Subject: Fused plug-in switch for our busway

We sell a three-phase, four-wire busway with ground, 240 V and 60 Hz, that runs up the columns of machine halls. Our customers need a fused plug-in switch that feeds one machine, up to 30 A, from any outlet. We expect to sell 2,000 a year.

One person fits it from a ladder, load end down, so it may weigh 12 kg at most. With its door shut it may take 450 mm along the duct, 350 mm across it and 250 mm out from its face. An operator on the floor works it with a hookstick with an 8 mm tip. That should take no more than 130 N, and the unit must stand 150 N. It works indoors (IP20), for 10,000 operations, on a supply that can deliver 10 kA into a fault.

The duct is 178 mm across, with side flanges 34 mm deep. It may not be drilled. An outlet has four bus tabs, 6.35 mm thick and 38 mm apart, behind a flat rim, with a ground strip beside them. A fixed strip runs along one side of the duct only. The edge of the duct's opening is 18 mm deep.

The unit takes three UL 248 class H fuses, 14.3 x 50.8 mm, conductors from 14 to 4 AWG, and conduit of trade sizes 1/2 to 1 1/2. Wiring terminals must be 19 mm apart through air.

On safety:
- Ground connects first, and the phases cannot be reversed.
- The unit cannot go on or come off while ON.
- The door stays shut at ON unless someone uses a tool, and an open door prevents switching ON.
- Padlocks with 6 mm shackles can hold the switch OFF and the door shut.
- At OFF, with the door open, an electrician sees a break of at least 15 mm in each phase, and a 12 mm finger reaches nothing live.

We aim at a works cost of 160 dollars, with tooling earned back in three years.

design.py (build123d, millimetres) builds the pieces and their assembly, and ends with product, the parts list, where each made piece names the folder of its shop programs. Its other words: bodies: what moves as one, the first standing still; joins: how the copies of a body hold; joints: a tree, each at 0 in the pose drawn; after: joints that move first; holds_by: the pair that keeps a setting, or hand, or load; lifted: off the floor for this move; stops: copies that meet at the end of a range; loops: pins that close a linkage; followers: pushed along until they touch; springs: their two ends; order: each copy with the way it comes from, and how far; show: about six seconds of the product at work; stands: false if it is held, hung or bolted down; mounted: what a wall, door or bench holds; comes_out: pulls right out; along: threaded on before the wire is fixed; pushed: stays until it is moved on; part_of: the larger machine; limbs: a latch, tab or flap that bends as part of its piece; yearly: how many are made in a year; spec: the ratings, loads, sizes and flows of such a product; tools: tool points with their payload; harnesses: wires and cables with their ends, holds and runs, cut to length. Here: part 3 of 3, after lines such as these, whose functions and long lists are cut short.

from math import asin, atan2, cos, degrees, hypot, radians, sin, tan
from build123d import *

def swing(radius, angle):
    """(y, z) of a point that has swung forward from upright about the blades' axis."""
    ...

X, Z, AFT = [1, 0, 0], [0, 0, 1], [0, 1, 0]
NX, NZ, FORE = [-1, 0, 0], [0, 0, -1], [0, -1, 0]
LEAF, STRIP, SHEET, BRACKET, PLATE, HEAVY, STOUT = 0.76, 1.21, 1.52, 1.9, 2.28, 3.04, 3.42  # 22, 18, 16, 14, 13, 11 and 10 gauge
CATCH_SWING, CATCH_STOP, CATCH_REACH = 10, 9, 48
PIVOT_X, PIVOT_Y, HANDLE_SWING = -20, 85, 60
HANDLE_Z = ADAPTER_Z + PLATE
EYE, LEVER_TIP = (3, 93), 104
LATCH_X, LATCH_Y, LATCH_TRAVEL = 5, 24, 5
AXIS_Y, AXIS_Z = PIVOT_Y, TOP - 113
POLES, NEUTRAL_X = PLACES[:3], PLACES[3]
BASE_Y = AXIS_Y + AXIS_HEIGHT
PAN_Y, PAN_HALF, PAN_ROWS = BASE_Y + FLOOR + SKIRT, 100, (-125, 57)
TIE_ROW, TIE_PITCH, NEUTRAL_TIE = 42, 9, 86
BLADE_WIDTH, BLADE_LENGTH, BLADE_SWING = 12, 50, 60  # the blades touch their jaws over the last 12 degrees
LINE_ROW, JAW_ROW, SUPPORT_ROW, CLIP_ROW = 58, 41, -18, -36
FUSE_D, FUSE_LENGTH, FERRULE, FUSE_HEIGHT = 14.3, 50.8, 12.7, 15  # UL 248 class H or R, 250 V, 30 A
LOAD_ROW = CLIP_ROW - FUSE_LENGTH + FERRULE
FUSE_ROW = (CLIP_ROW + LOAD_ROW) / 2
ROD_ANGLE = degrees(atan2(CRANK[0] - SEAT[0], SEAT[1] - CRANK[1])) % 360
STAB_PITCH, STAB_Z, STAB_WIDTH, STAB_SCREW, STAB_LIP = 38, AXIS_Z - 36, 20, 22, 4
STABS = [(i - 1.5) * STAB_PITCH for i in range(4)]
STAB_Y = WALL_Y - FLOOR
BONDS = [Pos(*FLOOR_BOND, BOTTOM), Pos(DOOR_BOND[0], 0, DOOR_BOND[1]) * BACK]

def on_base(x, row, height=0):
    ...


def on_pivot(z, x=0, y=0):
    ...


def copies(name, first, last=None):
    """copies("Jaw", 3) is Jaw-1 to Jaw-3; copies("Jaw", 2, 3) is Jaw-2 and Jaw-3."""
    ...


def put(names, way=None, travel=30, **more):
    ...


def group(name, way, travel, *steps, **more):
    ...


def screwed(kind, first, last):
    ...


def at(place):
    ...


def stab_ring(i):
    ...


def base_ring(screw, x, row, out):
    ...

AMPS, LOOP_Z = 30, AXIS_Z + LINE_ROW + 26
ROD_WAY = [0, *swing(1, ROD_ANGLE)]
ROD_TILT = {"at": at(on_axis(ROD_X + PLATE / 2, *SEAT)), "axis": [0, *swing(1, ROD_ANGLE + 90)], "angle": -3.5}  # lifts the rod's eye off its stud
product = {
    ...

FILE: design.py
    # Welded pieces are joined before they are coated, the crossbar is moulded round its blades,
    # and a screw or nut that takes a lead is tightened after its ring is on
    "order": [
        put("Box-1"), put("Load end wall-1", NZ), put("Bond stud-1", NZ), put(copies("End wall nut", 7), Z), put("Ground nut-1", AFT),
        *group("stabs", FORE, 230, put("Stab insulator-1"), put(copies("Terminal insert", 4), AFT),
               put(copies("Stab", 4), path=[[0, 0, STAB_LIP + 0.3], [0, -70, 0]]), *screwed("Terminal", 1, 4)),
        put(copies("Insulator screw", 4), AFT),
        put("Ground stab-1", FORE, 240), put("Lug-5", FORE, 200),
        *screwed("Terminal", 12, 12), put("Lug screw-5", FORE),
        *group("chassis", FORE, 250, put("Pan-1"), put(copies("Pan nut", 4), FORE),
               *group("switch", FORE, 40, put("Switch base-1"), put(copies("Terminal insert", 5, 10) + copies("Clip insert", 3), AFT), put(copies("Jaw", 3), FORE, 60),
                      *group("rotor", FORE, 70, put(copies("Blade", 3)), put("Crossbar-1", NZ), put(copies("Blade support", 3), AFT, 40),
                             put(copies("Blade washer", 3), X, 12), put(copies("Blade pin", 3), X, 12), put(copies("Blade clip", 3), NZ, 12)),
                      *screwed("Terminal", 5, 10), put(copies("Fuse clip", 3), FORE), *screwed("Clip", 1, 3)),
               *group("load", FORE, 40, put("Load base-1"), put(["Terminal insert-11", *copies("Clip insert", 4, 6)], AFT), put(copies("Lug", 4), FORE),
                      put(copies("Fuse clip", 4, 6), FORE), *screwed("Clip", 4, 6), *screwed("Terminal", 11, 11), put(copies("Lug screw", 4), FORE)),
               put(copies("Base screw", 8), AFT),
               *group("mechanism", X, 90, put("Frame-1"), put(copies("Stay nut", 2), FORE), put("Pivot stud-1", NX), put(["Pivot stud-2", "Short stud-2"], X),
                      *group("cam", NX, 40, put("Actuating plate-1"), put("Drive pin-1", X), put("Short stud-1", NX)), put("E-clip-1", NZ, 12),
                      *group("rod", None, 0, put("Spring rod-1"), put("Main spring-1", ROD_WAY, 70), turn=ROD_TILT,
                             path=[[-0.7, *swing(-12, ROD_ANGLE)], [-30, 0, 0]]), put("E-clip-5", NZ, 12),
                      *group("fork", X, 40, put("Fork-1"), put("Duct hook-1", X), put("Guide rivet-4", X)), put(["E-clip-2", "E-clip-6"], Z, 12)),
               put(copies("Frame screw", 2), FORE)),
        put(copies("Pan screw", 4) + copies("Stay screw", 2), AFT),
        *group("chutes", FORE, 120, put("Arc hood-1"), put(copies("Arc plate", 15), NZ, 35)),
        put("Line shield-1", FORE, 70), put(copies("Hood screw", 2), FORE), put(copies("Cover screw", 2), NX), put(copies("Cover nut", 2), X),
        put(copies("Fuse", 3), FORE, 110),
        *group("line end", Z, 40, put("End plate-1"), put(copies("Pivot stud", 3, 4) + copies("Spring post", 2), NZ), put("Guide rivet-3", Z),
               put("Interlock plate-1", NZ), put(copies("Guide rivet", 2), NZ), put("Lockout bracket-1", Z), put(copies("Lockout rivet", 2), Z),
               put("Latch-1", NZ), put(copies("E-clip", 3, 4), X, 12), put(copies("Return spring", 2), NZ),
               *group("inner arm", NZ, 40, put("Handle pivot-1"), put("Inner arm-1", NZ), put("Arm pin-1", NZ)),
               put("Spacer-1", Z), put("Friction washer-1", Z), put("Lockout adapter-1", Z),
               *group("handle", Z, 40, put("Handle-1"), put("Hookstick lever-1", NX), put(copies("Lever rivet", 2), NX)),
               put("Pivot washer-1", Z), put("Pivot lock washer-1", Z), put("Pivot screw-1", Z)),
        put(copies("End plate screw", 4), Z),
        *group("top rail", AFT, 60, put("Guide rail-1"), put("Shelf nut-1", NZ)), put("Guide bracket-1", Z, 60),
        *group("pin", None, 0, put("Pin bracket-1"), put("Guide pin-1", NX), put("Pin washer-1", X), put("Pin nut-1", X), put("Bumper-1", NX, 110),
               path=[[0, 0, 5], [60, 0, 0]]),
        put(copies("Rail screw", 4), Z, 60), put("Shelf spacer-1", AFT, 60), put("Shelf screw-1", Z),
        put("Guide rail-2", NZ), put(copies("Lower rail screw", 4), NZ), put(["Clamp-1", "Clamp-3"], NX, 60), put(["Clamp-2", "Clamp-4"], X, 60),
        put(copies("Clamp washer", 4), FORE, 10), put(copies("Clamp screw", 4), FORE, 32),
        put("Bond washer-1", Z), put("Bond nut-1", Z),
        *group("door", FORE, 60, put("Door-1"), put("Bond stud-2", FORE), put("Bond washer-2", AFT), put("Bond nut-2", AFT),
               put(["Door hinge leaf-1", "Box hinge leaf-1"], AFT),
               put("Nameplate-1", FORE), put(copies("Nameplate rivet", 4), FORE),
               put("Card strap-1", AFT), put(copies("Cover screw", 3, 4), FORE), put(copies("Cover nut", 3, 4), AFT),
               put("Catch plate-1", AFT), put(copies("Catch plate rivet", 3), FORE), put("Release stud-1", FORE),
               put("Door catch-1", AFT), put("E-clip-7", NZ), put("Return spring-3", AFT), aside={"Latch-1": [-LATCH_TRAVEL, 0, 0]}),
        put(copies("Hinge screw", 3), NZ),
    ],
    "show": [
        {"move": {"handle": HANDLE_SWING}, "seconds": 1}, {"move": {"latch": LATCH_TRAVEL, "release": CATCH_SWING}, "seconds": 0.5},
        {"move": {"door": 100}, "seconds": 1.5}, {"move": {"handle": 0, "release": 0}, "seconds": 1.2},
        {"move": {"door": 0}, "seconds": 1.5}, {"move": {"latch": 0}, "seconds": 0.3},
    ],
    "harnesses": [
        *[{"name": f"Line lead {phase}", "after": "Insulator screw-1",
           "ends": {"stab": stab_ring(i), "line": base_ring(f"Terminal screw-{i + 5}", x, LINE_ROW, Z)},
           "runs": [{"via": ["stab", 141, [STABS[i], STAB_Y - 4, AXIS_Z + 14], [x, PAN_Y + 14, AXIS_Z + 56], [x, PAN_Y + 14, LOOP_Z], [x, BASE_Y - 4, LOOP_Z], "line"], "dressed": True}],
           "wires": [[phase, "stab.1", "line.1", f"AWG8 {colour} 600 V", AMPS]]}
          for i, (x, phase, colour) in enumerate(zip(POLES, ("L1", "L2", "L3"), ("black", "red", "blue")))],
        {"name": "Neutral lead", "after": "Insulator screw-1",
         "ends": {"stab": stab_ring(3), "lug": base_ring("Terminal screw-11", NEUTRAL_X, LOAD_ROW, X)},
         "holds": {"tie": {"tie": "Pan-1", "at": [NEUTRAL_TIE, PAN_Y - 3, AXIS_Z + TIE_ROW], "along": NZ, "after": "@chassis"}},
         "runs": [["stab", 140, [NEUTRAL_TIE, STAB_Y - 12, LOOP_Z - 40], [NEUTRAL_TIE, PAN_Y + 16, LOOP_Z - 10], "tie", 135, [98, BASE_Y + 4, AXIS_Z - 40], "lug"]],
         "wires": [["N", "stab.1", "lug.1", "AWG8 white 600 V", AMPS]]},
        {"name": "Door bond", "after": "Clamp screw-1",
         "ends": {"box": {"on": "Bond stud-1", "by": "ring M4", "at": at(BONDS[0] * Pos(0, 0, SHEET)), "out": NX, "row": Z},
                  "door": {"on": "Bond stud-2", "by": "ring M4", "at": at(BONDS[1] * Pos(0, 0, SHEET)), "out": X, "row": AFT}},
         "runs": [{"via": ["box", 200, "door"], "cover": "green sleeve"}], "wires": [["PE", "box.1", "door.1", "AWG10 green-yellow flex"]]},
    ],
    "spec": {
        "volts": 240, "amps": AMPS, "hz": 60, "ka": 10, "watts_lost": 12, "ip": 20, "grams": 10400,
        # The fuses are UL 248 class H, which has the size of a 14x51 link
        "mates": [["Fuse clip-1", "holder 14x51", at(on_base(POLES[0], FUSE_ROW, STRIP + FUSE_HEIGHT)), Z], ["Fuse-1", "fuse 14x51"],
                  ["Stab-1", "busway tab 6.35"], ["Clamp-1", "busway flange 178"]],
        "swap": {"pull": FORE, "grip": "Box-1", "release": "clamp 1", "live": False, "tools": True},  # all four clamps, with the handle OFF
        "work": [{"drive": "handle", "by": "hand", "out": "blades", "travel": BLADE_SWING}],
        "loads": [{"on": "Hookstick lever-1", "newtons": 150, "way": X, "at": at(on_pivot(HANDLE_Z + 50, *EYE))}],
    },
    "stands": False,
    "mounted": copies("Guide rail", 2),  # they bear on the duct, and the clamps' hooks hold them there
    "part_of": "busway",
}
